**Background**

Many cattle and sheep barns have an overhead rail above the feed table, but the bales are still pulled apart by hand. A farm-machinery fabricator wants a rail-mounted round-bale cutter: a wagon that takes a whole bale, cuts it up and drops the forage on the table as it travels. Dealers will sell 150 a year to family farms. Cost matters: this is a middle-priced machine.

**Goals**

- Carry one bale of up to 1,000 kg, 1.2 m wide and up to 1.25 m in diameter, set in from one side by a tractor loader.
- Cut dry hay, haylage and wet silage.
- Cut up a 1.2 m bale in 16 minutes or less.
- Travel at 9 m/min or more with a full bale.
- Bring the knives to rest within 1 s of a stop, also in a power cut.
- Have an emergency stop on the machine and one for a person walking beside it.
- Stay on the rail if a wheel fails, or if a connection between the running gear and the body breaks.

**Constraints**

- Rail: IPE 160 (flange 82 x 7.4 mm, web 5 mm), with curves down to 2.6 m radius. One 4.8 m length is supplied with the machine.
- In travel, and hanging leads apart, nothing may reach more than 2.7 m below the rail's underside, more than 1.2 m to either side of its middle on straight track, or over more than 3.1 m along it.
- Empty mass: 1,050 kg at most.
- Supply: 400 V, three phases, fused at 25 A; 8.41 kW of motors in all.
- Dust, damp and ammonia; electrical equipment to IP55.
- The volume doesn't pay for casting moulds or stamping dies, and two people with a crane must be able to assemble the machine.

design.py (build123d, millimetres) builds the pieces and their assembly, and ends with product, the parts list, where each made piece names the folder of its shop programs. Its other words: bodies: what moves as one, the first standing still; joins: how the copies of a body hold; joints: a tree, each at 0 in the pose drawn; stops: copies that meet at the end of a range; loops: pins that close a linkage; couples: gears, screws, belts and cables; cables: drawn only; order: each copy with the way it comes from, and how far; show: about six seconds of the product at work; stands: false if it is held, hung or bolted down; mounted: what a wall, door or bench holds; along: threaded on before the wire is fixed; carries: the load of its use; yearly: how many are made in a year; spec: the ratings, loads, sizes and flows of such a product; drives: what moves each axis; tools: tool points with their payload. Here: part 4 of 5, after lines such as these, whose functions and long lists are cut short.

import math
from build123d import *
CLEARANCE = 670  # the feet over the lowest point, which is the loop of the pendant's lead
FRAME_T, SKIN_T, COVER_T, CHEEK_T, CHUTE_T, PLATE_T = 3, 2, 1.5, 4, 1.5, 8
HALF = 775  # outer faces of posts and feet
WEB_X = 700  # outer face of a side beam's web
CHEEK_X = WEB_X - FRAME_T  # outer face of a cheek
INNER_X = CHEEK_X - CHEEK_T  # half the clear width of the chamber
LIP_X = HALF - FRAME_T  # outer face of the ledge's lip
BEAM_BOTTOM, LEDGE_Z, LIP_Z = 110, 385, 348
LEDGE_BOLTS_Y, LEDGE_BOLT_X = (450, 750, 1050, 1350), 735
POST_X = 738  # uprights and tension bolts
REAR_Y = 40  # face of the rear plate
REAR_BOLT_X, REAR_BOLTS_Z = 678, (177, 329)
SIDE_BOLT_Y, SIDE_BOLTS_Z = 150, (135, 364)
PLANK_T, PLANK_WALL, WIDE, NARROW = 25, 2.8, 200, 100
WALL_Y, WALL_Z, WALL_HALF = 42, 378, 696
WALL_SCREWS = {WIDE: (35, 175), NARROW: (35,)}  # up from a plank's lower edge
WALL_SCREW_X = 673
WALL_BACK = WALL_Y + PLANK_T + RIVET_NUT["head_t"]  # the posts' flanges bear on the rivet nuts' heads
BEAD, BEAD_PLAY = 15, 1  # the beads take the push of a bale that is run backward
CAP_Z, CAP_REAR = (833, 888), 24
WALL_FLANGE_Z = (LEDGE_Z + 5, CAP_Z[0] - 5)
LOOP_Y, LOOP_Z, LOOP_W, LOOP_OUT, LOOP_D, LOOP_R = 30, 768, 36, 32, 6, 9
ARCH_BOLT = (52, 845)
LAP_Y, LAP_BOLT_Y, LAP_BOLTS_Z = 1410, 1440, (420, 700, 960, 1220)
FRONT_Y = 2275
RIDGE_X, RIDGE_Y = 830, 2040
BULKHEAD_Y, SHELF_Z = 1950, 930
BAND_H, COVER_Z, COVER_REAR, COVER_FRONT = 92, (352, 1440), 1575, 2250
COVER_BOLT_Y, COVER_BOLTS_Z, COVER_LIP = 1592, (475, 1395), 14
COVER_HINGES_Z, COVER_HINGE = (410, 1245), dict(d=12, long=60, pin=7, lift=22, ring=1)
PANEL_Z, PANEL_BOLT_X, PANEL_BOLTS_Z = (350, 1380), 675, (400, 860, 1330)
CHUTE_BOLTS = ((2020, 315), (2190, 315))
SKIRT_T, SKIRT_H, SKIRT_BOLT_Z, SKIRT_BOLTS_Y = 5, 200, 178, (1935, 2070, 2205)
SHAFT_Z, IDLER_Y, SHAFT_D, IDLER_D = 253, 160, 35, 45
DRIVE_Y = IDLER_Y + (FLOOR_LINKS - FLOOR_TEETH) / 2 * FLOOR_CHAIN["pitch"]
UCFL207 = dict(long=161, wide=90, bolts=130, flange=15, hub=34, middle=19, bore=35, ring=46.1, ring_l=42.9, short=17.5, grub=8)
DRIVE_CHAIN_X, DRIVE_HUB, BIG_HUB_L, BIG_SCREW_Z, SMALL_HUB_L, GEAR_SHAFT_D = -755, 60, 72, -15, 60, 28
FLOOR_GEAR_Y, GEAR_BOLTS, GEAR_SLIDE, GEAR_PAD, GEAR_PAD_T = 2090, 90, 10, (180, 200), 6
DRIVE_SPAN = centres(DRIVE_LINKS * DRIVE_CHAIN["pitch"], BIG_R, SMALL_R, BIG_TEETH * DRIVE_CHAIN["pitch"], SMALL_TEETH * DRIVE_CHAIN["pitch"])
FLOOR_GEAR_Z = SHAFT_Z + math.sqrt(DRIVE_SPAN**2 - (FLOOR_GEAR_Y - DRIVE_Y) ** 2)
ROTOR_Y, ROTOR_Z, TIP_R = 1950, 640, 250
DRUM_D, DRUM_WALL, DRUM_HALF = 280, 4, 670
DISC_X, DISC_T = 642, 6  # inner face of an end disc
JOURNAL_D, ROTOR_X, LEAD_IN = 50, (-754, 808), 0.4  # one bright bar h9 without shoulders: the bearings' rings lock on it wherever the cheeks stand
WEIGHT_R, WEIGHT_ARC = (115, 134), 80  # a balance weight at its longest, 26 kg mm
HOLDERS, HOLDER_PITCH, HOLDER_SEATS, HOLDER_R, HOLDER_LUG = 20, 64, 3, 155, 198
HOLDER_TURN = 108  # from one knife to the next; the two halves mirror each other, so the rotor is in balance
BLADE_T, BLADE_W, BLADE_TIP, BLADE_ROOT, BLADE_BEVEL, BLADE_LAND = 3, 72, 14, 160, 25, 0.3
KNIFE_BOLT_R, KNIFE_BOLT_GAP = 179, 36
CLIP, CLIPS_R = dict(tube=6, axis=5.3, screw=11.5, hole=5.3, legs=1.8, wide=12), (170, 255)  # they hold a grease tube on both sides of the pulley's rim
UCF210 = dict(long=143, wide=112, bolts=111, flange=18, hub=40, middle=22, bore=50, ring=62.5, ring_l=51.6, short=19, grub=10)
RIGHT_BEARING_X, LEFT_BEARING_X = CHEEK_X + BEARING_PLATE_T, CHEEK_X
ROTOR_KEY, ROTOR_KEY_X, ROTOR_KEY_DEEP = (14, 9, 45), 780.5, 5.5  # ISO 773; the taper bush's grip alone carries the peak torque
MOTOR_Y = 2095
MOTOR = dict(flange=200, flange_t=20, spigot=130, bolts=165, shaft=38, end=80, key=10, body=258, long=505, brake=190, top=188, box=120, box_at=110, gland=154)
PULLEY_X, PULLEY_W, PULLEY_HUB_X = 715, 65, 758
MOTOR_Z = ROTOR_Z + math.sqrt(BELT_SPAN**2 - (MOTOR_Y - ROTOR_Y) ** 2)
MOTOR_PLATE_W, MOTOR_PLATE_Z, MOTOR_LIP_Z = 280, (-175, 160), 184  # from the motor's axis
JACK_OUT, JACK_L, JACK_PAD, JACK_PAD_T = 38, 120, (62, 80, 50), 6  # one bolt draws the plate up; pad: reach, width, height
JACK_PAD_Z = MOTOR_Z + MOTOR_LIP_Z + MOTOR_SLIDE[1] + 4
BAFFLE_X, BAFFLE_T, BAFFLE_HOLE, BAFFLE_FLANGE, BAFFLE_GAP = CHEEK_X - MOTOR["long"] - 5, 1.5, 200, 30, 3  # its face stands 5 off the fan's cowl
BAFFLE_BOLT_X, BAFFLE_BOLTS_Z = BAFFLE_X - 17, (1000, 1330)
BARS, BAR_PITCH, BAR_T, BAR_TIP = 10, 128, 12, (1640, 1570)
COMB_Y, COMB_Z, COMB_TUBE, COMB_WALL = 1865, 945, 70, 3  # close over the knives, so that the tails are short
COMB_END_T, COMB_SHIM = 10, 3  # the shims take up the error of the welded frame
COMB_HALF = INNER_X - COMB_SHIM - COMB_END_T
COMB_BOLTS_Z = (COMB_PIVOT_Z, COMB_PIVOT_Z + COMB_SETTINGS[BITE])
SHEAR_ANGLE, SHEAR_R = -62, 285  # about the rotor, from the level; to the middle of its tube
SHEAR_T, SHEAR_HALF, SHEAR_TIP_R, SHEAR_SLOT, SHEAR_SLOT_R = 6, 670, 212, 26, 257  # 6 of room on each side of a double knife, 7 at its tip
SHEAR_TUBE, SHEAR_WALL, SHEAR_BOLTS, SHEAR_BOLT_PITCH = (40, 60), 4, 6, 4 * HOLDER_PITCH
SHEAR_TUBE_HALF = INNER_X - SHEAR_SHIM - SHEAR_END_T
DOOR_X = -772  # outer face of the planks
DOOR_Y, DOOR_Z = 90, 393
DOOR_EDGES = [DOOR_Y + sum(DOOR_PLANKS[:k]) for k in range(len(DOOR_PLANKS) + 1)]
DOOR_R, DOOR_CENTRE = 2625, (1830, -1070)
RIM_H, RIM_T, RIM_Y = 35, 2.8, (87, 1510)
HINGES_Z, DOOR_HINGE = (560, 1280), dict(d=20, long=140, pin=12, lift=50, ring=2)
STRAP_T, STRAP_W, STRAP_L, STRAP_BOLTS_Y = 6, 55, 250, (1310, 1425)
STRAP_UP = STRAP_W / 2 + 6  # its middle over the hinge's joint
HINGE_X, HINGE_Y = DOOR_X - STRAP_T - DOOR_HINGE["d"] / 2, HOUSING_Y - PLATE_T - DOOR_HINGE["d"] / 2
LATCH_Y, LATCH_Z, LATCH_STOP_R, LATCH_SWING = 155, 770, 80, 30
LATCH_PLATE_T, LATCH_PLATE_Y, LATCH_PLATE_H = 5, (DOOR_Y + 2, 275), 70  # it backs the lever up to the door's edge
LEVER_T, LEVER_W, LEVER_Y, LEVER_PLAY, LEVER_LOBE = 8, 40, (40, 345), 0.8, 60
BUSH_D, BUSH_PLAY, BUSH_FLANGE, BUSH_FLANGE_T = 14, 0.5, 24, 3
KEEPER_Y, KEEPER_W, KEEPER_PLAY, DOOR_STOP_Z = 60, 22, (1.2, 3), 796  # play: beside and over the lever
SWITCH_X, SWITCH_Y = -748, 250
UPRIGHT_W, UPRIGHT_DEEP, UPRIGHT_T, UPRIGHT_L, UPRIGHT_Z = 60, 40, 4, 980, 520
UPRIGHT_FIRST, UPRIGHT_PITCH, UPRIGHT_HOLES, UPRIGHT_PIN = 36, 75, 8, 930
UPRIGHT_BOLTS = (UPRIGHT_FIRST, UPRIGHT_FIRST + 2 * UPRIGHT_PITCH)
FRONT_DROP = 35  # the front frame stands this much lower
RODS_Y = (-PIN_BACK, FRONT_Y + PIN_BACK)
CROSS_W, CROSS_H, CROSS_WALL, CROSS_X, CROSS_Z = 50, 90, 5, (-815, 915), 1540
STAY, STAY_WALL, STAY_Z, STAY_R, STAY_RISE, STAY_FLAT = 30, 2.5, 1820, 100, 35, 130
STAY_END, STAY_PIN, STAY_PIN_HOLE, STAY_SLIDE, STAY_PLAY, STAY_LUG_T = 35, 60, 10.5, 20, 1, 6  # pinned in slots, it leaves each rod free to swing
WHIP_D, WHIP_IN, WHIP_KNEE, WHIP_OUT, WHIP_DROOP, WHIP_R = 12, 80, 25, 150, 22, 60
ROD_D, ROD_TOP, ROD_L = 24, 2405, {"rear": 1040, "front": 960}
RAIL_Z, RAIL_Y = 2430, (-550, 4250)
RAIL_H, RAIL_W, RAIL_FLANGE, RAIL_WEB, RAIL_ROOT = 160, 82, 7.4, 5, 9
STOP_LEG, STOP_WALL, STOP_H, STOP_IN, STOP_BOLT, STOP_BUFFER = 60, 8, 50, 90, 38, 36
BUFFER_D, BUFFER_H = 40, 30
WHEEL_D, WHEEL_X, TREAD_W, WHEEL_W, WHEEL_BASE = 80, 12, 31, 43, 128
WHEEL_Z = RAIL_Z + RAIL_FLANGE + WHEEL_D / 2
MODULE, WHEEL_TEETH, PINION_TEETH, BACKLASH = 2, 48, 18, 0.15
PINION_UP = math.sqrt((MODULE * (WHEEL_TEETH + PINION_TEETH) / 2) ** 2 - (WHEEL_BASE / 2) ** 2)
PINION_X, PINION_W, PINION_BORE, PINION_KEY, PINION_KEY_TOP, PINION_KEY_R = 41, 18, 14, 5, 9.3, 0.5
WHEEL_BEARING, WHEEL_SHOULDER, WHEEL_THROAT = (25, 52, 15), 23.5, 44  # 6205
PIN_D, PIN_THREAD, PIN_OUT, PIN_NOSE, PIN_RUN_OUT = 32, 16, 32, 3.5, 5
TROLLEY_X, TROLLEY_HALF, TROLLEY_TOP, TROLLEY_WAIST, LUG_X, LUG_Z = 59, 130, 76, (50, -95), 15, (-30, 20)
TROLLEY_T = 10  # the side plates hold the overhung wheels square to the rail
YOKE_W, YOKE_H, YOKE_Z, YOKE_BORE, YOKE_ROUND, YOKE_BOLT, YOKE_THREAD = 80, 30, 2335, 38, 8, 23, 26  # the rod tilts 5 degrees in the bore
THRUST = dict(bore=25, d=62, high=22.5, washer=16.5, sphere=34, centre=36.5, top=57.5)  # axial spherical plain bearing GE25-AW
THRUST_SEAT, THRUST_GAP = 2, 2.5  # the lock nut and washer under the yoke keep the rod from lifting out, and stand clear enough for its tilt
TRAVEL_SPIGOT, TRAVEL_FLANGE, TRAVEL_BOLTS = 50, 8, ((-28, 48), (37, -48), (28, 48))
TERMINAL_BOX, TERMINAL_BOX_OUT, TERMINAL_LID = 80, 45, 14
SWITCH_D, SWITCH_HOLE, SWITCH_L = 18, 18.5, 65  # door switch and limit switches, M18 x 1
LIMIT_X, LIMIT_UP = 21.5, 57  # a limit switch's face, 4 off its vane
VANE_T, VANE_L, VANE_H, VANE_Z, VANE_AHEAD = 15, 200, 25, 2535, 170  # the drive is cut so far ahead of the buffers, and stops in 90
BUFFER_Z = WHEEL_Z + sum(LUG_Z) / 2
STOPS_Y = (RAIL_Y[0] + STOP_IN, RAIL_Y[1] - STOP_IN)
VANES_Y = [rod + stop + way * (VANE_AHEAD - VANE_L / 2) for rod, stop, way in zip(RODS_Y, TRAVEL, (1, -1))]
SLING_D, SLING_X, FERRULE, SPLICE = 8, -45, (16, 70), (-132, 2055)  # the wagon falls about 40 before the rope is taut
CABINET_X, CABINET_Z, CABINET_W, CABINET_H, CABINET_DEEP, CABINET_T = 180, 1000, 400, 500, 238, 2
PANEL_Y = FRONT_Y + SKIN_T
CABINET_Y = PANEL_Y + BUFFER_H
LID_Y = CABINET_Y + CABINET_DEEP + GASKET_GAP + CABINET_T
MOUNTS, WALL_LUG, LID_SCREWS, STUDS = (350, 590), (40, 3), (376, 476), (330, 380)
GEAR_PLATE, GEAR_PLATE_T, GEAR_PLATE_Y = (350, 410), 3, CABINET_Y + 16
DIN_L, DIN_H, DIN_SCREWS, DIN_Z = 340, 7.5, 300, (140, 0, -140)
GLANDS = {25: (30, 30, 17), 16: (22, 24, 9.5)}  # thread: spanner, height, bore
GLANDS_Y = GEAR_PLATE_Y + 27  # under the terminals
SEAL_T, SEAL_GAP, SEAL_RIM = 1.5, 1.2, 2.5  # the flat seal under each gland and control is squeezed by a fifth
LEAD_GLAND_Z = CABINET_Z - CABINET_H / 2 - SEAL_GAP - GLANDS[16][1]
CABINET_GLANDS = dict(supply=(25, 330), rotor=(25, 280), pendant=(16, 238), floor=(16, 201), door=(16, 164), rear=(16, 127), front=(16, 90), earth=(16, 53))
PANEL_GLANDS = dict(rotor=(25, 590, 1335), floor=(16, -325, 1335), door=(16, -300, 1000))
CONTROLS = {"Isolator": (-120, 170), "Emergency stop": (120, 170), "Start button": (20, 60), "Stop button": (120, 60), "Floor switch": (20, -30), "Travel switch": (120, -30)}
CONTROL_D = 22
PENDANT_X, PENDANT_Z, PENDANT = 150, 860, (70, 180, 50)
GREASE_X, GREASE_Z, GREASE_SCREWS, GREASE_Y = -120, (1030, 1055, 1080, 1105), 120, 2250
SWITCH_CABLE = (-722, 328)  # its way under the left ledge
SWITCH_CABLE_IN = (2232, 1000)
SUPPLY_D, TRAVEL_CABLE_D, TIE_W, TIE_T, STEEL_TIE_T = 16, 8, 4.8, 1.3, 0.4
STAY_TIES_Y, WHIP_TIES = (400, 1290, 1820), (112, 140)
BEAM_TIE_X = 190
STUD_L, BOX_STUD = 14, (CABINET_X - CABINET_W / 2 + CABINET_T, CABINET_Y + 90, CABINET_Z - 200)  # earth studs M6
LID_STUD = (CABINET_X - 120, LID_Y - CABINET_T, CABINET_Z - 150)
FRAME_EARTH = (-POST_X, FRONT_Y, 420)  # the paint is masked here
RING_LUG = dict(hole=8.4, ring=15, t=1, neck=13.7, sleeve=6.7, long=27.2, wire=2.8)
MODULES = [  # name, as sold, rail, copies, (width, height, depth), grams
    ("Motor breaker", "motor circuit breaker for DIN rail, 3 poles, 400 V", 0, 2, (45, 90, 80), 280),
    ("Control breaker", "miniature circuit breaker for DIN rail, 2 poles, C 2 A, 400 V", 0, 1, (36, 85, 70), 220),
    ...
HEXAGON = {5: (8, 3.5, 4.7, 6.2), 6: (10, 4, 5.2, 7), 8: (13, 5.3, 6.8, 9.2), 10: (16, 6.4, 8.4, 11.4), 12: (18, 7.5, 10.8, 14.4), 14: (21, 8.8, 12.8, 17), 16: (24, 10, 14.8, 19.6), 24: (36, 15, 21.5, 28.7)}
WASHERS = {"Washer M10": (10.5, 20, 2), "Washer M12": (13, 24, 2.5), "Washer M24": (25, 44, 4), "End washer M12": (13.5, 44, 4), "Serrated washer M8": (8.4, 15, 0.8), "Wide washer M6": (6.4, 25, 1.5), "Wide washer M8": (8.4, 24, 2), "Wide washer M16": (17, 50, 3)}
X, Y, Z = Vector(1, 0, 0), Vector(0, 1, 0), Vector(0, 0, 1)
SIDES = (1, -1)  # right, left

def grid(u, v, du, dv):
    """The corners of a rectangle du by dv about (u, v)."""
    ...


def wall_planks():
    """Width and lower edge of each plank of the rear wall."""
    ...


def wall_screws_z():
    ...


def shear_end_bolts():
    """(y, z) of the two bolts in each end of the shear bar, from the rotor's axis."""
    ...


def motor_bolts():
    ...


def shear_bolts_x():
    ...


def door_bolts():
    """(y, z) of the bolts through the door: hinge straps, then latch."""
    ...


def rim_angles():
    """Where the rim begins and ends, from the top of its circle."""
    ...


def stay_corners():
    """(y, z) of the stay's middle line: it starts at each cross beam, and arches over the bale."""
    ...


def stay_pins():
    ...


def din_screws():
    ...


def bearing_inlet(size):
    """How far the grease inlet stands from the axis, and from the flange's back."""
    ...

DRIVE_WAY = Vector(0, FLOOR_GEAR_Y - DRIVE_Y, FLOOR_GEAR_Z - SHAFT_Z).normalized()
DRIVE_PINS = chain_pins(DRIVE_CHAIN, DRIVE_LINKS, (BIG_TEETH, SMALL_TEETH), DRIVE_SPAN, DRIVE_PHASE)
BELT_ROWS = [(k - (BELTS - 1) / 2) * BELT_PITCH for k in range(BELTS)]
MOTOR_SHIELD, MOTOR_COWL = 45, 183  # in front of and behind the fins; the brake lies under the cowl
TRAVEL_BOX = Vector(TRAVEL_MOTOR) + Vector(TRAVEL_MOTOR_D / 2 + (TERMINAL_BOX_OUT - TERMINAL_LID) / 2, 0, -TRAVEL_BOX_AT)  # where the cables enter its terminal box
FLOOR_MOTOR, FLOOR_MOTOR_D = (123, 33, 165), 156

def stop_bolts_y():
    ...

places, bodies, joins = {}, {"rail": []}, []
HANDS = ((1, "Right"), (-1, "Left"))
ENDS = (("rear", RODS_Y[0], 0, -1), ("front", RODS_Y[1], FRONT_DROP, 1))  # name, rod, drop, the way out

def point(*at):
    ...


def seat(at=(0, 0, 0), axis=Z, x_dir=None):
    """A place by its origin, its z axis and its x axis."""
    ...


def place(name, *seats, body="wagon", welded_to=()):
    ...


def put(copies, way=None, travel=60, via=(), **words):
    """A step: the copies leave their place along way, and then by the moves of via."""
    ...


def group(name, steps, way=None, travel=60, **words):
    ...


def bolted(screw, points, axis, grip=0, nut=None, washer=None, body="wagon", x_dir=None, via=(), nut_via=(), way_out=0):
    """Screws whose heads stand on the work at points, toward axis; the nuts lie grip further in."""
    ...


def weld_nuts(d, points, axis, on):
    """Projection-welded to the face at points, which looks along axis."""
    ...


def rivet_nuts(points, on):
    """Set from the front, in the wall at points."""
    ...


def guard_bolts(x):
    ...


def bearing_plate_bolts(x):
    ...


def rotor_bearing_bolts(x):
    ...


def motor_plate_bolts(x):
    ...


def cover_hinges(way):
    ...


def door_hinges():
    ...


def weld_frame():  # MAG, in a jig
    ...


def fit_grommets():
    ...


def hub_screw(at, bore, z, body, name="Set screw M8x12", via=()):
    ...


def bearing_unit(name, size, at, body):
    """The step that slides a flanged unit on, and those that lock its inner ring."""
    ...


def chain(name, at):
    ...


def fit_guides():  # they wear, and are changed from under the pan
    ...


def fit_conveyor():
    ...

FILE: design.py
def fit_rear_end():
    steps = [put(place("Rear plate"), -Y, 150)]
    for way, hand in HANDS:
        post = place(f"{hand} rear post")
        if way > 0:
            extras = [put(place("Tie loop", seat((HALF, LOOP_Y, LOOP_Z), -Y, X), welded_to=post), X)]
        else:
            extras = [put(place("Latch keeper", seat((-HALF, KEEPER_Y, LATCH_Z), Y, -X), welded_to=post), -X), put(place("Door stop", seat((-LIP_X, DOOR_Y, DOOR_STOP_Z)), welded_to=post), Y, 140)]
            extras.append(put(place("Post liner", seat((-LIP_X, 0, 0)), welded_to=post), Y, 200))
        extras.append(put(place("Tension pad", seat((way * POST_X, FRAME_T, SHAFT_Z), Y, X), welded_to=post), Y, 200))
        extras.append(put(place("Wall bead", seat((way * (WEB_X - BEAD / 2), WALL_Y - BEAD_PLAY - BEAD / 2, WALL_FLANGE_Z[0])), welded_to=post), X * -way))
        extras.append(put(place("Upright", seat((way * POST_X, 0, UPRIGHT_Z))), -Y))
        extras += bolted("Bolt M12x25", [(way * POST_X, FRAME_T, UPRIGHT_Z + z) for z in UPRIGHT_BOLTS], Y, FRAME_T + UPRIGHT_T, "Lock nut M12", via=[Y * 200])
        steps += group(f"{hand} rear post".lower(), [put(post), *extras], -Y, 220)
        steps += bolted("Bolt M10x20", [(way * REAR_BOLT_X, REAR_Y - FRAME_T, z) for z in REAR_BOLTS_Z], -Y, washer="Washer M10")
        steps += bolted("Bolt M10x20", [(way * HALF, SIDE_BOLT_Y, z) for z in SIDE_BOLTS_Z], X * way, washer="Washer M10")
    steps.append(put(place("Nut M16", *[seat((way * POST_X, IDLER_Y - IDLER_D / 2, SHAFT_Z), -Y, Z) for way in SIDES]), -Z, 300))  # they lock the tension bolts
    steps += bolted("Bolt M16x220", [(way * POST_X, 0, SHAFT_Z) for way in SIDES], -Y, washer="Wide washer M16")  # they tension the floor chains
    middle = WALL_Y + PLANK_T / 2
    for k, (wide, z) in enumerate(wall_planks(), 1):
        plank = place("Wide wall plank" if wide == WIDE else "Narrow wall plank", seat((0, middle, z), -X, Z))
        nuts = rivet_nuts([(way * WALL_SCREW_X, WALL_Y + PLANK_T, z + up) for way in SIDES for up in WALL_SCREWS[wide]], plank)
        steps += group(f"wall plank {k}", [put(plank), nuts], Z, 550)
    steps.append(put(place("Wall cap", seat((0, middle, CAP_Z[0]), -X, Z)), Z))
    return steps + bolted("Button screw M8x25", [(way * WALL_SCREW_X, WALL_BACK + FRAME_T, z) for way in SIDES for z in wall_screws_z()], Y)


def holder_seats():
    return [(x := (k - (HOLDERS - 1) / 2) * HOLDER_PITCH, Y.rotate(Axis.X, HOLDER_TURN * (abs(x) // HOLDER_PITCH))) for k in range(HOLDERS)]


def fit_rotor():
    """The shaft is welded in last, and pressed true to 0.1 on V-blocks; with its knives on, the rotor is balanced to G6.3."""
    centre = Vector(0, ROTOR_Y, ROTOR_Z)
    drum = place("Drum", seat(centre - X * DRUM_HALF, X), body="rotor")
    rotor, knives, weights = [put(drum)], [], []
    for x, radial in sorted(holder_seats(), key=lambda row: abs(row[0])):
        way = math.copysign(1, x)
        rotor.append(put(place("Knife holder", seat(centre + X * x, X, radial), body="rotor", welded_to=drum), X * way, DRUM_HALF + 20 - abs(x)))
        at = centre + X * x + radial * KNIFE_BOLT_R
        knives += [put(place("Knife blade", seat(at + X * (face * PLATE_T / 2), X * face, radial), body="rotor"), radial, 50) for face in SIDES]
        head = X if x % BAR_PITCH < BAR_PITCH / 2 else -X  # the nuts point away from the comb's bars
        points = [at + head * (PLATE_T / 2 + BLADE_T) + X.cross(radial) * (k * KNIFE_BOLT_GAP / 2) for k in SIDES]
        knives += bolted("Bolt M10x30", points, head, PLATE_T + 2 * BLADE_T, "Lock nut M10", body="rotor")
    discs = [place("Drum disc", seat(centre + X * (way * DISC_X), X * way), body="rotor", welded_to=drum) for way in SIDES]
    for way, disc in zip(SIDES, discs):  # each weight is cut to length and placed as the balancing machine shows
        rotor.append(put(disc, X * way))
        weights.append(put(place("Balance weight", seat(centre + X * (way * (DISC_X + DISC_T)), X * way, (Y * way).rotate(Axis.X, -way * WEIGHT_ARC / 2)), body="rotor", welded_to=disc), X * way))
    rotor.append(put(place("Rotor shaft", seat(centre), body="rotor", welded_to=discs[0] + discs[1]), X, DRUM_HALF - ROTOR_X[0] + 20))
    plate = place("Bearing plate", seat(centre + X * CHEEK_X, X, Y))
    ring = place("Wrap ring", seat(centre + X * CHEEK_X, -X), welded_to=plate)
    steps = group("rotor", rotor + knives + weights, X, 1600)
    steps += group("bearing plate", [put(plate), weld_nuts(14, rotor_bearing_bolts(CHEEK_X), -X, plate), put(ring, -X)], X, 180)
    steps += bolted("Bolt M12x25", bearing_plate_bolts(RIGHT_BEARING_X), X)
    for way, x, x_dir in ((-1, LEFT_BEARING_X, -Y), (1, RIGHT_BEARING_X, -Z)):  # both are changed from outside, with the rotor in place
        on, lock = bearing_unit("Rotor bearing", UCF210, seat(centre + X * (way * x), X * way, x_dir), "rotor")
        steps += [on, *bolted("Bolt M14x40", rotor_bearing_bolts(way * (x + UCF210["flange"])), X * way, x_dir=Y), *lock]
    clips = [centre + Vector(RIGHT_BEARING_X, r) for r in CLIPS_R]
    steps.append(put(place("Tube clip", *[seat(at, X, Z) for at in clips]), X, 20))
    return steps + bolted("Pan screw M5x6", [at + Vector(CLIP["legs"], 0, CLIP["screw"]) for at in clips], X)


def fit_comb():
    """To change the bite, the lower bolts are eased and the upper ones moved to another hole, both under the drive covers."""
    tube = place("Comb tube", seat((0, COMB_Y, COMB_Z)))
    comb = [put(tube)]
    for x in sorted(((k - (BARS - 1) / 2) * BAR_PITCH for k in range(BARS)), key=abs):
        comb.append(put(place("Comb bar", seat((x, 0, 0)), welded_to=tube), X * math.copysign(1, x), INNER_X - abs(x)))
    comb += [put(place("Comb end plate", seat((way * COMB_HALF, COMB_Y, COMB_Z), Z, X * way), welded_to=tube), X * way) for way in SIDES]
    steps = group("comb", comb, path=[[0, -150, 0], [0, 0, 1100]])
    for way in SIDES:
        points = [Vector(way * CHEEK_X, COMB_Y, z) for z in COMB_BOLTS_Z]
        steps.append(put(place("Wide washer M16", *[seat(at - X * (way * CHEEK_T), X * -way) for at in points]), -Y, 90))
        steps += bolted("Bolt M16x45", points, X * way, CHEEK_T + COMB_SHIM + COMB_END_T, "Lock nut M16", "Wide washer M16")
    return steps


def fit_shear_bar():
    """It goes in from below with its plate on; the shims centre its slots on the knives."""
    out, onward = (way.rotate(Axis.X, SHEAR_ANGLE) for way in (Y, Z))
    face = Vector(0, ROTOR_Y, ROTOR_Z) + out * SHEAR_R
    middle = face + onward * (SHEAR_T + SHEAR_TUBE[1] / 2)
    tube = place("Shear tube", seat(middle, onward, X))
    bar = [put(tube), *[put(place("Shear end plate", seat(middle + X * (way * SHEAR_TUBE_HALF), X * way, out), welded_to=tube), X * way) for way in SIDES]]
    bar.append(put(place("Shear plate", seat(face, onward, X)), -onward))
    bar += bolted("Bolt M10x80", [face + X * x for x in shear_bolts_x()], -onward, SHEAR_T + SHEAR_TUBE[1], "Lock nut M10")
    steps = group("shear bar", bar, -Z, 450)
    for way, x in ((1, RIGHT_BEARING_X), (-1, LEFT_BEARING_X)):
        points = [Vector(0, ROTOR_Y + y, ROTOR_Z + z) for y, z in shear_end_bolts()]
        steps.append(put(place("Washer M12", *[seat(at + X * (way * INNER_X), X * -way) for at in points]), -Z, 90))
        steps += bolted("Bolt M12x25", [at + X * (way * x) for at in points], X * way)
    return steps


def fit_rotor_drive():
    """To tension the belt, the plate's four bolts are eased and the nut on the pad is turned, all under the right cover."""
    shoulder, face = Vector(CHEEK_X, MOTOR_Y, MOTOR_Z), CHEEK_X + PLATE_T
    steps = [put(place("Motor plate", seat(shoulder)), X, 30, [Y * -40, X * 100]), *bolted("Bolt M12x30", motor_plate_bolts(face), X, washer="Washer M12")]
    under_lip, on_pad = shoulder + Vector(JACK_OUT, 0, MOTOR_LIP_Z - PLATE_T), Vector(CHEEK_X + JACK_OUT, MOTOR_Y, JACK_PAD_Z + JACK_PAD_T)
    steps += bolted(f"Bolt M12x{JACK_L}", [under_lip], -Z, via=[X * 150])
    for at in (on_pad, on_pad + Z * HEXAGON[12][2]):
        steps.append(put(place("Nut M12", seat(at)), Z, under_lip.Z + JACK_L + 2 - at.Z, [X * 45, Z * -90, X * 100]))
    at = seat(shoulder, X, Y)
    motor = place("Rotor motor", at) + place("Rotor motor cowl", at * Pos(0, 0, MOTOR_COWL - MOTOR["long"])) + place("Rotor motor shaft", at, body="rotor motor")
    steps += [put(motor, -X, 130, [Y * 350]), *bolted("Bolt M10x25", [(face, MOTOR_Y + y, MOTOR_Z + z) for y, z in motor_bolts()], X)]
    baffle = place("Baffle")
    tilt = {"at": point(BAFFLE_X - BAFFLE_FLANGE, MOTOR_Y, SHELF_Z + SKIN_T + BAFFLE_GAP), "axis": list(Y), "angle": -50}
    steps += group("baffle", [put(baffle), weld_nuts(8, [(BAFFLE_BOLT_X, FRONT_Y - BAFFLE_T, BAFFLE_BOLTS_Z[1])], -Y, baffle)], Y, 350, turn=tilt)
    steps += bolted("Bolt M8x16", [(BAFFLE_BOLT_X, BULKHEAD_Y + SKIN_T + BAFFLE_T, z) for z in BAFFLE_BOLTS_Z], Y)
    at = seat((PULLEY_X + PULLEY_W / 2, MOTOR_Y, MOTOR_Z), X, Y)
    steps += [put(place("Motor pulley", at, body="rotor motor"), X, 90), *hub_screw(at, MOTOR["shaft"], BELT_ROWS[2], "rotor motor", via=[X * 150])]
    steps.append(put(place("Rotor key", seat((ROTOR_KEY_X, ROTOR_Y, ROTOR_Z + JOURNAL_D / 2 - ROTOR_KEY_DEEP), Z, X), body="rotor"), Z, 15))
    middle = Vector(PULLEY_X + PULLEY_W / 2, ROTOR_Y, ROTOR_Z)
    pulley = place("Rotor pulley", seat(middle, X, Z), body="rotor") + place("Taper bush", seat((PULLEY_HUB_X, ROTOR_Y, ROTOR_Z), X, Z), body="rotor")
    joins.append([pulley[1], "Rotor shaft-1", "clamp"])
    return steps + [put(pulley, X, 110), put(place("Belt", seat(middle, X, (0, MOTOR_Y - ROTOR_Y, MOTOR_Z - ROTOR_Z))), in_place="threaded")]


def fit_floor_drive():
    loop = seat((DRIVE_CHAIN_X, DRIVE_Y, SHAFT_Z), X, DRIVE_WAY)
    pin = max(DRIVE_PINS, key=lambda p: p.X) - X * DRIVE_SPAN
    at = loop * Pos(DRIVE_SPAN, 0) * Rot(0, 0, math.degrees(math.atan2(pin.Y, pin.X)))
    unit = place("Floor gear motor", seat((-INNER_X, FLOOR_GEAR_Y, FLOOR_GEAR_Z))) + place("Floor gear output", at, body="floor gear")
    steps = [put(unit, X, 130, [Y * 300])]
    steps += bolted("Bolt M10x25", [(-CHEEK_X - GEAR_PAD_T, y, z) for y, z in grid(FLOOR_GEAR_Y, FLOOR_GEAR_Z, GEAR_BOLTS, GEAR_BOLTS)], -X, washer="Washer M10")
    return steps + [put(place("Small sprocket", at, body="floor gear"), -X, SMALL_HUB_L + 10), *hub_screw(at, GEAR_SHAFT_D, SMALL_HUB_L / 2, "floor gear"), chain("Drive chain", loop)]


def fit_switch(name, at, axis, out, wall, body="wagon"):
    """A switch between two nuts, its face so far out from the wall at a point."""
    steps = [put(place(name, seat(at + axis * out, axis), body=body), axis, SWITCH_L + 5), put(place("Switch nut", seat(at, axis), body=body), axis, out + 5)]
    return steps + [put(place("Switch nut", seat(at - axis * wall, -axis), body=body), -axis, SWITCH_L - out)]


def fit_sides():
    steps = [put(place("Outlet chute"), -Z, 300)]
    for way in SIDES:
        inward, face = X * -way, INNER_X - CHUTE_T
        steps += bolted("Button screw M8x20", [(way * face, y, z) for y, z in CHUTE_BOLTS], inward, CHUTE_T + CHEEK_T, "Lock nut M8")
        steps.append(put(place("Skirt", seat((way * (face - SKIRT_T / 2), 0, 0))), -Z, 220))
        for ys, wall in ((SKIRT_BOLTS_Y[:2], CHEEK_T), (SKIRT_BOLTS_Y[2:], 0)):
            steps += bolted("Bolt M8x25", [(way * (face - SKIRT_T), y, SKIRT_BOLT_Z) for y in ys], inward, SKIRT_T + CHUTE_T + wall, "Lock nut M8", "Wide washer M8")
    steps.append(put(place("Arched side"), Z, 1200))
    steps += bolted("Button screw M8x20", [(INNER_X, LAP_BOLT_Y, z) for z in LAP_BOLTS_Z], -X, CHEEK_T + SKIN_T, "Lock nut M8")
    steps += bolted("Bolt M8x20", [(LEDGE_BOLT_X, y, LEDGE_Z + SKIN_T) for y in LEDGE_BOLTS_Y], Z, SKIN_T + FRAME_T, "Lock nut M8")
    steps += bolted("Bolt M10x20", [(HALF, *ARCH_BOLT)], X, FRAME_T + SKIN_T, "Lock nut M10", "Washer M10", nut_via=[Y * 200, X * 100])
    return steps + fit_switch("Door switch", Vector(SWITCH_X, SWITCH_Y, LEDGE_Z), Z, 5, FRAME_T)


def fit_door():  # TIG welded
    middle, foot, inside = DOOR_X + PLANK_T / 2, DOOR_Z + RIM_T, DOOR_X + PLANK_T
    sill = place("Door sill", seat((middle, DOOR_Y, DOOR_Z), Y, Z), body="door")
    names = [f"Door plank {letter}" for letter in "ABCDEFGH"] + ["Door stile"]
    planks = [place(name, seat((middle, y, foot), Z, Y), body="door", welded_to=sill) for name, y in zip(names, DOOR_EDGES)]
    inward = (-Z).rotate(Axis.X, rim_angles()[0])
    rim = place("Door rim", seat(Vector(middle, *DOOR_CENTRE) - inward * DOOR_R, X, inward), body="door", welded_to=sum(planks, []))
    door = [put(sill), *[put(plank, Y, DOOR_EDGES[-1] + 40 - y) for plank, y in zip(planks, DOOR_EDGES)], put(rim, Z, 100)]
    straps, latch = door_bolts()
    door.append(put(place("Door sleeve", *[seat((DOOR_X, y, z), X) for y, z in straps + latch], body="door"), X, 30))
    for k, (z, hinge) in enumerate(zip(HINGES_Z, door_hinges())):
        strap = place("Hinge strap", seat((DOOR_X, HINGE_Y, z + STRAP_UP), -X, Y), body="door")
        door += group(f"strap {k + 1}", [put(strap), put(place("Door hinge socket", hinge, body="door", welded_to=strap), -X)], -X)
    door += bolted("Button screw M8x45", [(inside, y, z) for y, z in straps], X, PLANK_T + STRAP_T, "Lock nut M8", "Wide washer M8", "door")
    steps = [put(place("Door hinge ring", *door_hinges()), Z), *group("door", door, path=[[0, 0, DOOR_HINGE["lift"] + 5], [-120, 0, 0]])]
    face = DOOR_X - LATCH_PLATE_T
    steps.append(put(place("Latch plate", seat((DOOR_X, LATCH_Y, LATCH_Z), -X, Y), body="door"), -X))
    steps.append(put(place("Latch lever", seat((face - LEVER_PLAY / 2, LATCH_Y, LATCH_Z), Z, Y), body="latch"), -Z, 60))
    steps.append(put(place("Latch bush", *[seat((face, y, z), -X) for y, z in latch], body="door"), -X, 20))
    grip = PLANK_T + LATCH_PLATE_T + LEVER_T + LEVER_PLAY + BUSH_FLANGE_T
    return steps + bolted("Button screw M8x55", [(inside, y, z) for y, z in latch], X, grip, "Lock nut M8", "Wide washer M8", "door")


def sealed(name, d, at, axis, x_dir=None):
    """A flat seal on the wall at a point, and what is pushed through both."""
    return [put(place(f"Flat seal M{d}", seat(at, axis)), axis, 10), put(place(name, seat(at + axis * SEAL_GAP, axis, x_dir)), axis, 20)]


def glands(rows, axis, wall):
    steps = []
    for d, at in rows:
        steps += [*sealed(f"Gland M{d}", d, at, axis), put(place(f"Gland nut M{d}", seat(at - axis * wall, -axis)), -axis, 12)]
    return steps


def cabinet_gland(name):
    d, x = CABINET_GLANDS[name]
    return d, Vector(x, GLANDS_Y, CABINET_Z - CABINET_H / 2)


def panel_gland(name):
    d, x, z = PANEL_GLANDS[name]
    return d, Vector(x, PANEL_Y, z)


def module_seats():
    """Name and middle of each device on the rails, packed side by side from the left."""
    rows, used = [], [0] * len(DIN_Z)
    for name, _, rail, count, (wide, _, _), _ in MODULES:
        for _ in range(count):
            rows.append((name, Vector(CABINET_X + DIN_L / 2 - 8 - used[rail] - wide / 2, GEAR_PLATE_Y + GEAR_PLATE_T, CABINET_Z + DIN_Z[rail]), rail))
            used[rail] += wide + 1
    return rows

def fit_front():
    def about(y, pattern):
        return [(x, y, z) for x, z in grid(CABINET_X, CABINET_Z, *pattern)]

    middle = sum(GREASE_Z) / len(GREASE_Z)
    panel = [put(place("Front panel")), *glands(map(panel_gland, PANEL_GLANDS), Y, SKIN_T), put(place("Grease block", seat((GREASE_X, PANEL_Y, middle), Y, X)), Y)]
    panel += bolted("Bolt M6x12", [(GREASE_X, FRONT_Y, middle + way * GREASE_SCREWS / 2) for way in SIDES], -Y)
    for at in map(Vector, about(PANEL_Y, MOUNTS)):
        panel.append(put(place("Mount stud", seat(at, Y), seat(at + Y * BUFFER_H, -Y)) + place("Mount rubber", seat(at, Y)), Y, 30))
    panel.append(put(place("Lock nut M8", *[seat(at, -Y) for at in about(FRONT_Y, MOUNTS)]), -Y, 25))
    steps = group("front panel", panel, Y) + bolted("Bolt M8x16", [(way * PANEL_BOLT_X, PANEL_Y, z) for way in SIDES for z in PANEL_BOLTS_Z], Y)
    steps += bolted("Bolt M8x16", [(BAFFLE_BOLT_X, PANEL_Y, BAFFLE_BOLTS_Z[1])], Y)
    lug = Vector(FRAME_EARTH) + Y * WASHERS["Serrated washer M8"][2]
    steps += [put(place("Serrated washer M8", seat(FRAME_EARTH, Y)), Y), put(place("Earth lug", seat(lug, Y, Z)), Y), *bolted("Bolt M8x16", [lug + Y * RING_LUG["t"]], Y)]
    steps += group("enclosure", [put(place("Enclosure")), *glands(map(cabinet_gland, CABINET_GLANDS), -Z, CABINET_T)], Y)
    steps.append(put(place("Lock nut M8", *[seat(at, Y) for at in about(CABINET_Y + WALL_LUG[1], MOUNTS)]), Y, 25))
    face = GEAR_PLATE_Y + GEAR_PLATE_T
    gear = [put(place("Mounting plate", seat((CABINET_X, GEAR_PLATE_Y, CABINET_Z), Y, -X)))]
    rails = place("DIN rail", *[seat((CABINET_X, face, CABINET_Z + z), Y, -X) for z in DIN_Z])
    gear += [put(rails, Y), *bolted("Pan screw M5x12", [(CABINET_X + x, face + 1, CABINET_Z + z) for x, z in din_screws()], Y, 1 + GEAR_PLATE_T, "Lock nut M5")]
    for name, at, rail in module_seats():
        module = place(name, seat(at, Y, -X))
        joins.append([module[0], rails[rail], "snap"])
        gear.append(put(module, Y, 20))
    steps += group("switchgear", gear, Y, 260) + bolted("Bolt M6x12", about(face, STUDS), Y)
    lid = [put(place("Enclosure lid") + place("Lid gasket"))]
    for name, (x, z) in CONTROLS.items():
        at = Vector(CABINET_X + x, LID_Y, CABINET_Z + z)
        lid += [*sealed(name, CONTROL_D, at, Y, X), put(place("Isolator contacts" if name == "Isolator" else "Contact block", seat(at - Y * CABINET_T, -Y, X)), -Y, 20)]
    steps += group("lid", lid, Y, 100) + bolted("Bolt M6x12", about(LID_Y, LID_SCREWS), Y)
    joins.append(["Pendant-1", "Enclosure lid-1", "magnet"])
    steps.append(put(place("Pendant", seat((PENDANT_X, LID_Y, PENDANT_Z), Y, -X)) + place("Coiled lead"), Y, 300))
    for way, hand in HANDS:
        out, cover = X * way, place(f"{hand} drive cover")
        steps.append(put(place(f"{hand} lower guard"), out, 100))
        steps += bolted("Bolt M8x16", sum(guard_bolts(way * (HALF + SKIN_T)), []), out)
        floor = place("Cover floor", seat((way * HALF, RIDGE_Y, COVER_Z[0] + 5), Z * way, out), welded_to=cover)
        sockets = place("Cover hinge socket", *cover_hinges(way), welded_to=cover)
        steps.append(put(place("Cover hinge ring", *cover_hinges(way)), Z, 30))
        steps += group(f"{hand} cover".lower(), [put(cover), put(floor, -out), put(sockets, Y)], path=[[0, 0, COVER_HINGE["lift"] + 3], [way * 100, 0, 0]])
        steps += bolted("Bolt M8x16", [(way * (HALF + COVER_T), COVER_BOLT_Y, z) for z in COVER_BOLTS_Z], out)
    return steps + [put(place("Hub cap", seat((-HALF - SKIN_T, DRIVE_Y, SHAFT_Z), -X)), -X)]


def fit_hangers():
    steps = [put(place("Upright", *[seat((k * POST_X, FRONT_Y, UPRIGHT_Z - FRONT_DROP), Z, -X) for k in SIDES]), Y)]
    steps += bolted("Bolt M12x25", [(k * POST_X, FRONT_Y + UPRIGHT_T, UPRIGHT_Z - FRONT_DROP + z) for k in SIDES for z in UPRIGHT_BOLTS], Y)
    for name, y, drop, way in ENDS:
        out, low, pin = Y * way, CROSS_Z - drop, UPRIGHT_Z + UPRIGHT_PIN - drop
        beam = place("Cross beam", seat((0, y, low + CROSS_H / 2)))
        yoke = [put(beam), put(place("Beam spacer", seat((0, y, low + CROSS_WALL)), welded_to=beam), -X, 30 - CROSS_X[0])]  # tacked through the rod's hole
        yoke += [put(place("Beam sleeve", *[seat((k * POST_X, y, low)) for k in SIDES], welded_to=beam), Z, CROSS_H + 5)]
        yoke.append(put(place("Beam doubler", seat((0, y, low + CROSS_H)), welded_to=beam), Z))
        edge = Vector(0, y, low + CROSS_H) - out * (CROSS_W / 2)
        yoke.append(put(place("Stay lug", *[seat(edge + X * (k * (STAY + STAY_PLAY + STAY_LUG_T) / 2), X * -way, -out) for k in SIDES], welded_to=beam), -out))
        if name == "front":
            yoke.append(put(place("Cable whip", seat((CROSS_X[1], y, low + CROSS_WALL + WHIP_D / 2), -Y, X), welded_to=beam), X, WHIP_IN + 10))
        yoke += bolted("Bolt M16x140", [(k * POST_X, y, low + CROSS_H) for k in SIDES], Z)
        yoke.append(put(place("Nut M16", *[seat((k * POST_X, y, low), -Z) for k in SIDES]), -Z))
        yoke.append(put(place("Hanger block", *[seat((k * POST_X, y, pin), -out, X * way) for k in SIDES]), -Z))
        steps += group(f"{name} beam", yoke, Z, 120)
        for k in SIDES:
            steps += bolted("Bolt M12x80", [(k * (POST_X + UPRIGHT_W / 2), y, pin)], X * k, UPRIGHT_W, "Lock nut M12")
    grip = STAY + STAY_PLAY + 2 * STAY_LUG_T
    return steps + [put(place("Stay"), Z), *bolted("Bolt M10x60", [(-grip / 2, *pin) for pin in stay_pins()], -X, grip, "Lock nut M10")]  # pins: their lock nuts are only run up to the lugs


def on_whip(along, under=0):
    """A point so far along the whip from its knee, and so far under its middle line."""
    return Vector(CROSS_X[1] + WHIP_KNEE, RODS_Y[1], CROSS_Z - FRONT_DROP + CROSS_WALL + WHIP_D / 2) + Vector(along, 0, -under).rotate(Axis.Y, WHIP_DROOP)


def fit_ties():
    on_stay = place("Stay tie", *[seat((0, y, STAY_Z), Y, -X) for y in STAY_TIES_Y])
    on_rod = place("Whip tie", *[seat(on_whip(s), on_whip(1) - on_whip(0), on_whip(0, 1) - on_whip(0)) for s in WHIP_TIES])
    on_beam = place("Beam tie", seat((BEAM_TIE_X, RODS_Y[0], CROSS_Z + CROSS_H / 2), X, Y))
    joins.extend([copy, other, "tie"] for ties, other in ((on_stay, "Stay-1"), (on_rod, "Cable whip-1"), (on_beam, "Cross beam-1")) for copy in ties)
    return [put(on_stay + on_rod + on_beam, in_place="tied")]


def wheel_name(end_name, hand, k):
    return f"{end_name} {hand.lower()} wheel {k + 1}"


def build_trolley(name, y, drop):
    body, axis = f"{name} trolley", Vector(0, y, WHEEL_Z)
    steps = []
    for way, hand in HANDS:
        out = X * way
        cheek_side = [put(place("Trolley plate", seat(axis, Z, out), body=body))]
        centres = [axis + Y * (along * WHEEL_BASE / 2) for along in SIDES]
        pins = place("Wheel pin", *[seat(centre + out * TROLLEY_X, out) for centre in centres], body=body)
        cheek_side += [put(pins, -out), put(place(f"Lock nut M{PIN_THREAD}", *[seat(centre + out * (TROLLEY_X + TROLLEY_T), out, Z) for centre in centres], body=body), out, 30)]
        if way > 0:
            cheek_side += [put(place("Yoke", seat((0, y, YOKE_Z)), body=body), -X), *yoke_bolts(y, 1, body)]
        for k, (centre, pin) in enumerate(zip(centres, pins)):
            wheel, shoulder = wheel_name(name, hand, k), centre + out * (WHEEL_X + WHEEL_SHOULDER)
            toward = math.degrees(math.atan2(PINION_UP, y - centre.Y))
            in_mesh = Y.rotate(Axis.X, toward + (toward + 90) * PINION_TEETH / WHEEL_TEETH - 180 / WHEEL_TEETH)
            face = seat(shoulder - out * WHEEL_BEARING[2], -out)
            rim = place("Geared wheel" if way > 0 else "Plain wheel", seat(centre + out * WHEEL_X, out, in_mesh if way > 0 else -Z), body=wheel)
            rings = place("Wheel bearing outer", seat(shoulder, -out), body=wheel) + place("Wheel bearing inner", seat(shoulder, -out), body=body)
            clips = place("Bore circlip", face, body=wheel), place("Shaft circlip", face, body=body)
            joins.extend([[clips[0][0], rim[0], "snap"], [clips[1][0], pin, "snap"]])
            cheek_side += group(wheel, [put(rim), put(rings, -out, 30), put(clips[0], -out, 15)], -out) + [put(clips[1], -out, 15)]
        steps += cheek_side if way > 0 else group(f"{name} left side", cheek_side, -X) + yoke_bolts(y, -1, body)
    low, thick, long = YOKE_Z - THRUST_SEAT, HEXAGON[ROD_D][2], ROD_L[name]
    steps.append(put(place("Thrust bearing seat", seat((0, y, low)), body=body) + place("Thrust bearing top", seat((0, y, low))), Z, 20))
    rod = [put(place(f"Rod M{ROD_D}x{long}", seat((0, y, ROD_TOP))))] + [put(place("Nut M24", seat((0, y, low + THRUST["high"] + k * thick))), Z) for k in (0, 1)]
    steps += group(f"{name} rod", rod, Z, long)
    washer, on_beam = YOKE_Z - YOKE_H - THRUST_GAP - WASHERS["Washer M24"][2], CROSS_Z + CROSS_H + PLATE_T - drop
    for piece, z, way in (("Washer M24", washer, Z), ("Lock nut M24", washer, -Z), ("Nut M24", on_beam + thick, Z), ("Nut M24", on_beam, Z)):
        steps.append(put(place(piece, seat((0, y, z), way)), -Z, z + 30 + long - ROD_TOP))
    return steps + fit_switch("Limit switch", axis + Vector(-TROLLEY_X, 0, LIMIT_UP), X, TROLLEY_X - LIMIT_X, TROLLEY_T, body)


def fit_travel_drive(name, y):
    """The gear motor goes in last, from outside, with its pinion on; it is changed so on the rail, too."""
    body, shaft = f"{name} trolley", f"{name} pinion"
    tip, flange = (Vector(x, y, WHEEL_Z + PINION_UP) for x in (PINION_X, TROLLEY_X + TROLLEY_T))
    unit = [put(place("Travel gear motor", seat(flange), body=body) + place("Travel gear output", seat(tip, X, Z), body=shaft)), put(place("Pinion", seat(tip, X, Z), body=shaft), -X, 30)]
    unit += bolted("Bolt M6x16", [tip], -X, washer="Wide washer M6", body=shaft)
    return group(f"{name} drive", unit, X) + bolted("Bolt M6x16", [flange + Vector(TRAVEL_FLANGE, *at) for at in TRAVEL_BOLTS], X, body=body)


def yoke_bolts(y, way, body):
    return bolted("Bolt M12x30", [(way * (TROLLEY_X + TROLLEY_T), y + k * YOKE_BOLT, YOKE_Z - YOKE_H / 2) for k in SIDES], X * way, body=body)


def hang_up():
    steps = [put(place("Rail", body="rail")), put(place("Limit vane", *[seat((-(RAIL_WEB + VANE_T) / 2, y, VANE_Z)) for y in VANES_Y], body="rail", welded_to=["Rail-1"]), -X)]
    for (name, y, drop, way), stop_y, rail_y, bolt_y in zip(ENDS, STOPS_Y, RAIL_Y, stop_bolts_y()):
        steps += group(f"{name} trolley", build_trolley(name, y, drop), Y * way, abs(rail_y - y) + 2 * TROLLEY_HALF) + fit_travel_drive(name, y)
        for k, hand in HANDS:
            at = Vector(k * (RAIL_WEB / 2 + STOP_BUFFER), stop_y, BUFFER_Z)
            steps += group(f"{name} {hand} stop".lower(), [
                put(place("End stop", seat((k * RAIL_WEB / 2, stop_y, BUFFER_Z), Z * (k * way), X * k), body="rail")),
                put(place("Buffer stud", seat(at, Y * -way), body="rail") + place("Buffer", seat(at, Y * -way), body="rail"), Y * -way, 30),
                put(place("Lock nut M8", seat(at + Y * (way * STOP_WALL), Y * way), body="rail"), Y * way, 20),
            ], X * k)
        steps += bolted("Bolt M12x40", [(RAIL_WEB / 2 + STOP_WALL, bolt_y, BUFFER_Z)], X, RAIL_WEB + 2 * STOP_WALL, "Lock nut M12", body="rail")
    wagon = weld_frame() + fit_grommets() + fit_guides() + fit_conveyor() + fit_rear_end() + fit_rotor() + fit_comb() + fit_shear_bar()
    wagon += fit_rotor_drive() + fit_floor_drive() + fit_sides() + fit_door() + fit_front() + fit_hangers() + fit_ties()
    steps += group("wagon", wagon, -Z, 400)
    for name, y, drop, way in ENDS:
        low, thick = CROSS_Z - drop - WASHERS["Washer M24"][2], HEXAGON[ROD_D][2]
        for piece, z in (("Washer M24", low), ("Nut M24", low - thick), ("Nut M24", low - 2 * thick)):
            steps.append(put(place(piece, seat((0, y, z))), -Z, z + thick + 2 + ROD_L[name] - ROD_TOP, [Y * (way * 400)]))
    return steps


ORDER = hang_up()


# ---------------------------------------------------------------- cables


def cable(d, finish, corners, ends=("wagon", "wagon"), r=None):
    """A run through corners, which are rounded to r, or each to its own; its last two corners may belong to another body."""
    corners, radii = [Vector(c) for c in corners], r if isinstance(r, list) else [r or 3.5 * d] * len(corners)
    ways = [(b - a).normalized() for a, b in zip(corners, corners[1:])]
    through = [(corners[0], ways[0])]
    for at, a, b, radius in zip(corners[1:], ways, ways[1:], radii):
        leg = radius * math.tan(math.radians(a.get_angle(b)) / 2)
        through += [(at - a * leg, a), (at + b * leg, b)]
    through.append((corners[-1], ways[-1]))
    return drawn(d, finish, [row for k, row in enumerate(through) if k == 0 or (row[0] - through[k - 1][0]).length > 1], ends)


def drawn(d, finish, through, ends=("wagon", "wagon")):
    return {"d": d, "finish": finish, "through": [[ends[k >= len(through) - 3], point(at), [round(v, 4) for v in way.normalized()]] for k, (at, way) in enumerate(through)]}


def from_terminals(name, low):
    """From the terminal row down through a gland, to the height low."""
    at = cabinet_gland(name)[1]
    return [Vector(at.X, at.Y, CABINET_Z + DIN_Z[2] - MODULES[-1][4][1] / 2), Vector(at.X, at.Y, low)]


def travel_gland(y, way):
    """The mouth of the rear (-1) or front (1) gland of a travel motor's terminal box."""
    return Vector(TROLLEY_X + TROLLEY_T, y + way * (TERMINAL_BOX / 2 + GLANDS[16][1]), WHEEL_Z + PINION_UP) + TRAVEL_BOX


def trolley_cable(name, y, way_there):
    """Up the rod to the terminal box, with a bight for the swivel."""
    gland = travel_gland(y, -1)
    bight = [(-8, y - 34, 1880), (50, y - 40, 2000), (gland.X - 25, gland.Y - 35, 2150), gland - Y * 35, gland]
    return cable(TRAVEL_CABLE_D, "white plastic", [*way_there, *bight], ("wagon", f"{name} trolley"), [45] * (len(way_there) + 2) + [30])


def limit_cable(name, y):
    """From a limit switch beside the rail's web to the motor's terminal box, where it joins the spare cores."""
    tail, gland = Vector(-LIMIT_X - SWITCH_L, y, WHEEL_Z + LIMIT_UP), travel_gland(y, 1)
    out, across = tail.X - 26, y + YOKE_W
    return cable(5, "grey plastic", [tail, (out, y, tail.Z), (out, across, gland.Z), (gland.X, across, gland.Z), gland], (f"{name} trolley",) * 2)


def sling(name, y, drop, way):
    """Steel-cored rope of 45 kN a leg, closed by a pressed ferrule: over the yoke and round the cross beam and the stay's lugs, it holds the wagon if a rod fails."""
    clear = SLING_D
    top, low = YOKE_Z + clear, CROSS_Z - drop - clear
    (outer, inner), (near, far) = ([y + k * way * (wide / 2 + clear) for k in SIDES] for wide in (CROSS_W, YOKE_W))
    splice, half = Vector(SPLICE[0], outer, SPLICE[1]), Z * (FERRULE[1] / 2)
    under = [(-108, outer, low + 130), (-68, outer, low), (-32, inner, low), (38, inner, low + 45), (56, inner, low + 130)]
    over = [(SLING_X, far, top - 50), (SLING_X, far, top), (SLING_X, near, top), (SLING_X, near, top - 50)]
    rope = cable(SLING_D, "galvanised steel", [splice, splice - half * 1.5, *under, (48, inner, 1980), *over, splice + half * 1.5, splice], r=25)
    rope["through"] = [[f"{name} trolley" if at[2] > CLEARANCE + YOKE_Z - 100 else "wagon", at, heading] for _, at, heading in rope["through"]]
    return [rope, cable(FERRULE[0], "blackened steel", [splice - half, splice + half])]


def grease_tube(z, way, rotor):
    reach, out = bearing_inlet(UCF210 if rotor else UCFL207)
    x = way * (CHEEK_X + (23 if rotor else 33))
    corners = [(GREASE_X, PANEL_Y, z), (GREASE_X, GREASE_Y, z), (x, GREASE_Y, z)]
    if not rotor:
        inlet = Vector(way * (CHEEK_X + out), DRIVE_Y, SHAFT_Z + reach)
        return cable(6, "black plastic", [*corners, (x, GREASE_Y - 12, 900), (x, GREASE_Y - 12, 350), (inlet.X, DRIVE_Y, 350), inlet], r=19)
    if way < 0:
        inlet, x = Vector(-LEFT_BEARING_X - out, ROTOR_Y, ROTOR_Z + reach), -CHEEK_X - 13
        return cable(6, "black plastic", [*corners, (x, GREASE_Y, 960), (x, ROTOR_Y, 960), (x, ROTOR_Y, 810), inlet + Z * 45, inlet], r=19)
    inlet, x = Vector(RIGHT_BEARING_X + out, ROTOR_Y + reach, ROTOR_Z), RIGHT_BEARING_X + CLIP["axis"]  # this one is steel, and lies in clips behind the pulley
    return cable(6, "zinc steel", [*corners, (x, GREASE_Y, 950), (x, GREASE_Y, ROTOR_Z), (x, inlet.Y + 80, ROTOR_Z), inlet + Y * 30, inlet], r=19)


def cabinet_wires():
    at, high = {}, {row[0]: row[4][1] / 2 for row in MODULES}
    for name, middle, rail in module_seats():
        at.setdefault(name, []).append((middle, rail))
    ducts, riser = [CABINET_Z + z for z in (215, 77, -90)], CABINET_X + DIN_L / 2 + 12
    top, foot, mains, control, earth = 1, -1, "black plastic", "blue plastic", "#8fb81e plastic"

    def terminal(name, k, way, out):
        """A device's terminal, so far out from the plate, and the place where its wire turns into the duct."""
        middle, rail = at[name][k]
        place_at = middle + Vector(0, out, way * high[name])
        return [place_at, Vector(place_at.X, place_at.Y, ducts[rail + (way == foot)])]

    def on_row(x, out):
        return [Vector(x, GEAR_PLATE_Y + GEAR_PLATE_T + out, z) for z in (CABINET_Z + DIN_Z[2] + high["Terminal row"], ducts[2])]

    def wire(finish, a, b):
        if (a[1] - b[1]).length < 20:  # straight across the duct
            return drawn(3, finish, [(a[0], a[1] - a[0]), (b[0], b[0] - b[1])])
        rise = [(riser, a[1].Y, a[1].Z), (riser, b[1].Y, b[1].Z)] * (a[1].Z != b[1].Z)
        return cable(3, finish, [*a, *rise, *b[::-1]], r=10)

    def on_lid(name, shift=0):
        x, z = CONTROLS[name]
        back = Vector(CABINET_X + x + shift, LID_Y - CABINET_T - (70 if name == "Isolator" else 45), CABINET_Z + z)
        return [back, back - Y * (20 + abs(shift))]

    def from_lid(finish, a, b):  # these hang free, so that the lid can come off
        bay = Vector(a[1].X, a[1].Y, ducts[0] + 18)
        rise = [(riser, bay.Y, bay.Z), (riser, b[1].Y, bay.Z), (riser, b[1].Y, b[1].Z)] if b[1].Z != ducts[0] else [(b[1].X, b[1].Y, bay.Z)]
        return cable(3, finish, [*a, bay, *rise, *b[::-1][b[1].Z == ducts[0]:]], r=10)

    supply, safety, logic = ("Power supply", 0), ("Safety relay", 0), ("Logic relay", 0)
    starters = [(name, 0) for name in ("Soft starter", "Brake relay", "Floor inverter", "Travel inverter")]
    links = [
        (mains, ("Contactor", 0, foot), ("Contactor", 1, foot), 12), (mains, ("Contactor", 1, top), ("Motor breaker", 0, top), 12),
        (mains, ("Motor breaker", 0, top), ("Motor breaker", 1, top), 18), (mains, ("Control breaker", 0, foot), (*supply, foot), 8),
        (mains, ("Motor breaker", 0, foot), ("Current relay", 0, foot), 16), (mains, ("Current relay", 0, foot), ("Soft starter", 0, top), 20),
        *[(mains, ("Motor breaker", 1, foot), (*device, top), 44 + 4 * k) for k, device in enumerate(starters[1:])],
        *[(control, (*supply, top), (*device, top), 8 + 4 * k) for k, device in enumerate((safety, ("Current relay", 0), logic))],  # 24 V
        (control, (*safety, top), (*logic, top), 20), (control, ("Current relay", 0, top), (*logic, top), 24),  # ready; rotor's load
        *[(control, (*safety, foot), (*device, top), 56 + 4 * k) for k, device in enumerate((("Contactor", 0), ("Contactor", 1), *starters[2:]))],  # coils; safe torque off
        *[(control, (*logic, foot), (*device, top), 24 + 4 * k) for k, device in enumerate(starters)],  # run, brake and direction; at-speed and fault contacts
    ]
    runs = [wire(finish, terminal(*a, out), terminal(*b, out)) for finish, a, b, out in links]
    for k, (device, out) in enumerate(((supply, 68), (safety, 74), (logic, 40))):  # to the door switch, the pendant and the limit switches
        runs.append(wire(control, terminal(*device, foot, out), on_row(CABINET_X + 90 - 12 * k, 26 - 8 * k)))
    for device in starters:
        start = terminal(*device, foot, 20)[0]
        runs.append(cable(6, mains, [start, on_row(start.X, 20)[0]]))
    for shift, target in ((-12, on_row(CABINET_X + 150, 20)), (0, terminal("Contactor", 0, top, 44)), (12, terminal("Control breaker", 0, top, 30))):
        runs.append(from_lid(mains, on_lid("Isolator", shift), target))
    inputs = [("Emergency stop", -6, safety, 50), ("Start button", -6, safety, 58), *[(name, 2 * k + 2, logic, 28 + 4 * k) for k, name in enumerate(list(CONTROLS)[2:])]]
    runs += [from_lid(control, on_lid(name, shift), terminal(*device, top, out)) for name, shift, device, out in inputs]
    for x, stud, way in ((-150, BOX_STUD, X), (-135, LID_STUD, -Y)):
        tip, row = Vector(stud) + way * STUD_L, on_row(CABINET_X + x, 20)
        runs.append(cable(3, earth, [*row, ((tip + way * 25).X, (tip + way * 25).Y, ducts[2]), tip + way * 25, tip], r=10))
    return runs


def cables():
    rotor, floor, door = (panel_gland(name)[1] for name in ("rotor", "floor", "door"))
    (run_x, run_z), (in_y, in_z), over = SWITCH_CABLE, SWITCH_CABLE_IN, CROSS_Z + CROSS_H + 30
    under_whip, on_stay, beside = (WHIP_D + SUPPLY_D) / 2, (STAY + TRAVEL_CABLE_D) / 2, CABINET_X - CABINET_W / 2 - 25
    lug = Vector(FRAME_EARTH) + Vector(0, WASHERS["Serrated washer M8"][2] + RING_LUG["wire"], RING_LUG["long"])
    rotor_box = Vector(CHEEK_X - MOTOR["box_at"] - MOTOR["box"] / 2 - GLANDS[25][1], MOTOR_Y, MOTOR_Z + MOTOR["gland"])
    floor_box = Vector(FLOOR_MOTOR[0] + 110 - INNER_X, FLOOR_GEAR_Y + FLOOR_MOTOR[1], FLOOR_GEAR_Z + FLOOR_MOTOR[2] + FLOOR_MOTOR_D / 2 + 20)
    stay, on_beam = stay_corners(), Vector(BEAM_TIE_X, RODS_Y[0] + (CROSS_W + TRAVEL_CABLE_D) / 2, CROSS_Z + CROSS_H / 2)

    def slack(gland, box, reach):
        """Inside the panel a motor's cable makes a loop: the motor can slide, and the panel be drawn off."""
        y = FRONT_Y - 70
        return [(gland.X, y, gland.Z), (box.X + reach, y, gland.Z), box + X * reach, box]

    return [
        cable(SUPPLY_D, "black rubber", [*from_terminals("supply", -112), (800, 2345, -112), (790, 2345, 440), (750, 2345, 1355), on_whip(0, under_whip), on_whip(260, under_whip), (1420, RODS_Y[1], 1235)], r=170),
        cable(15, "grey plastic", [*from_terminals("rotor", 300), (277, 2400, 100), (277, 2400, -290), (rotor.X, 2400, -290), (rotor.X, 2400, rotor.Z), *slack(rotor, rotor_box, -95)], r=[115] * 4 + [85] + [52] * 3),
        cable(9, "grey plastic", [*from_terminals("floor", 600), (floor.X, 2340, 600), (floor.X, 2340, floor.Z), *slack(floor, floor_box, 220)]),
        cable(6, "grey plastic", [*from_terminals("door", 630), (door.X, 2330, 630), (door.X, 2330, in_z), (door.X, in_y, in_z), (run_x, in_y, in_z), (run_x, in_y - 25, 900), (run_x, in_y - 25, 400), (run_x, 1830, 400), (run_x, 1770, run_z), (run_x, 400, run_z), (SWITCH_X, 340, 290), (SWITCH_X, SWITCH_Y, 290), (SWITCH_X, SWITCH_Y, LEDGE_Z + 5 - SWITCH_L)]),
        trolley_cable("front", RODS_Y[1], [*from_terminals("front", 672), (beside, 2345, 672), (beside, 2345, 1350), (45, 2345, 1550), (45, 2345, over), (45, RODS_Y[1] - 10, over + 90)]),
        trolley_cable("rear", RODS_Y[0], [
            *from_terminals("rear", 650), (beside - 20, 2345, 650), (beside - 20, 2345, 1320), (-80, 2368, 1450), (-80, 2368, stay[4][1]), (-80, 2235, stay[4][1]), *[(-on_stay, y, z) for y, z in stay[4:1:-1]],
            *[Vector(-on_stay, *stay[1]) + Vector(0, up, -under).rotate(Axis.X, STAY_RISE) for up, under in ((140, 0), (70, 35))], on_beam + Vector(80, 70, 65), on_beam + X * 80, on_beam - X * 65, on_beam + Vector(-110, 2, 55),
        ]),
        *[limit_cable(name, y) for name, y, _, _ in ENDS],
        cable(5, "white plastic", from_terminals("pendant", LEAD_GLAND_Z)),
        cable(5, "#8fb81e plastic", [*from_terminals("earth", 700), *[(CABINET_GLANDS["earth"][1], PANEL_Y + 20, z) for z in (700, lug.Z + 20)], (lug.X + 140, PANEL_Y + 20, lug.Z + 20), lug + Z * 20, lug]),
        *[run for row in ENDS for run in sling(*row)],
        *[grease_tube(z, way, rotor_end) for z, (way, rotor_end) in zip(GREASE_Z, ((-1, True), (-1, False), (1, True), (1, False)))],
        *cabinet_wires(),
    ]


# ---------------------------------------------------------------- pieces

RED, ZINC, SILVER, RAIL_GREY, TROLLEY_GREY, ALUMINIUM = "#c8141e paint", "#dde5ee galvanised steel", "#c3c8d2 paint", "#5d666e paint", "#aab0b6 paint", "aluminium"
S235, S355, C45, EXTRUDED = "mild steel S235", "structural steel S355", "steel C45", "aluminium 6063-T6"
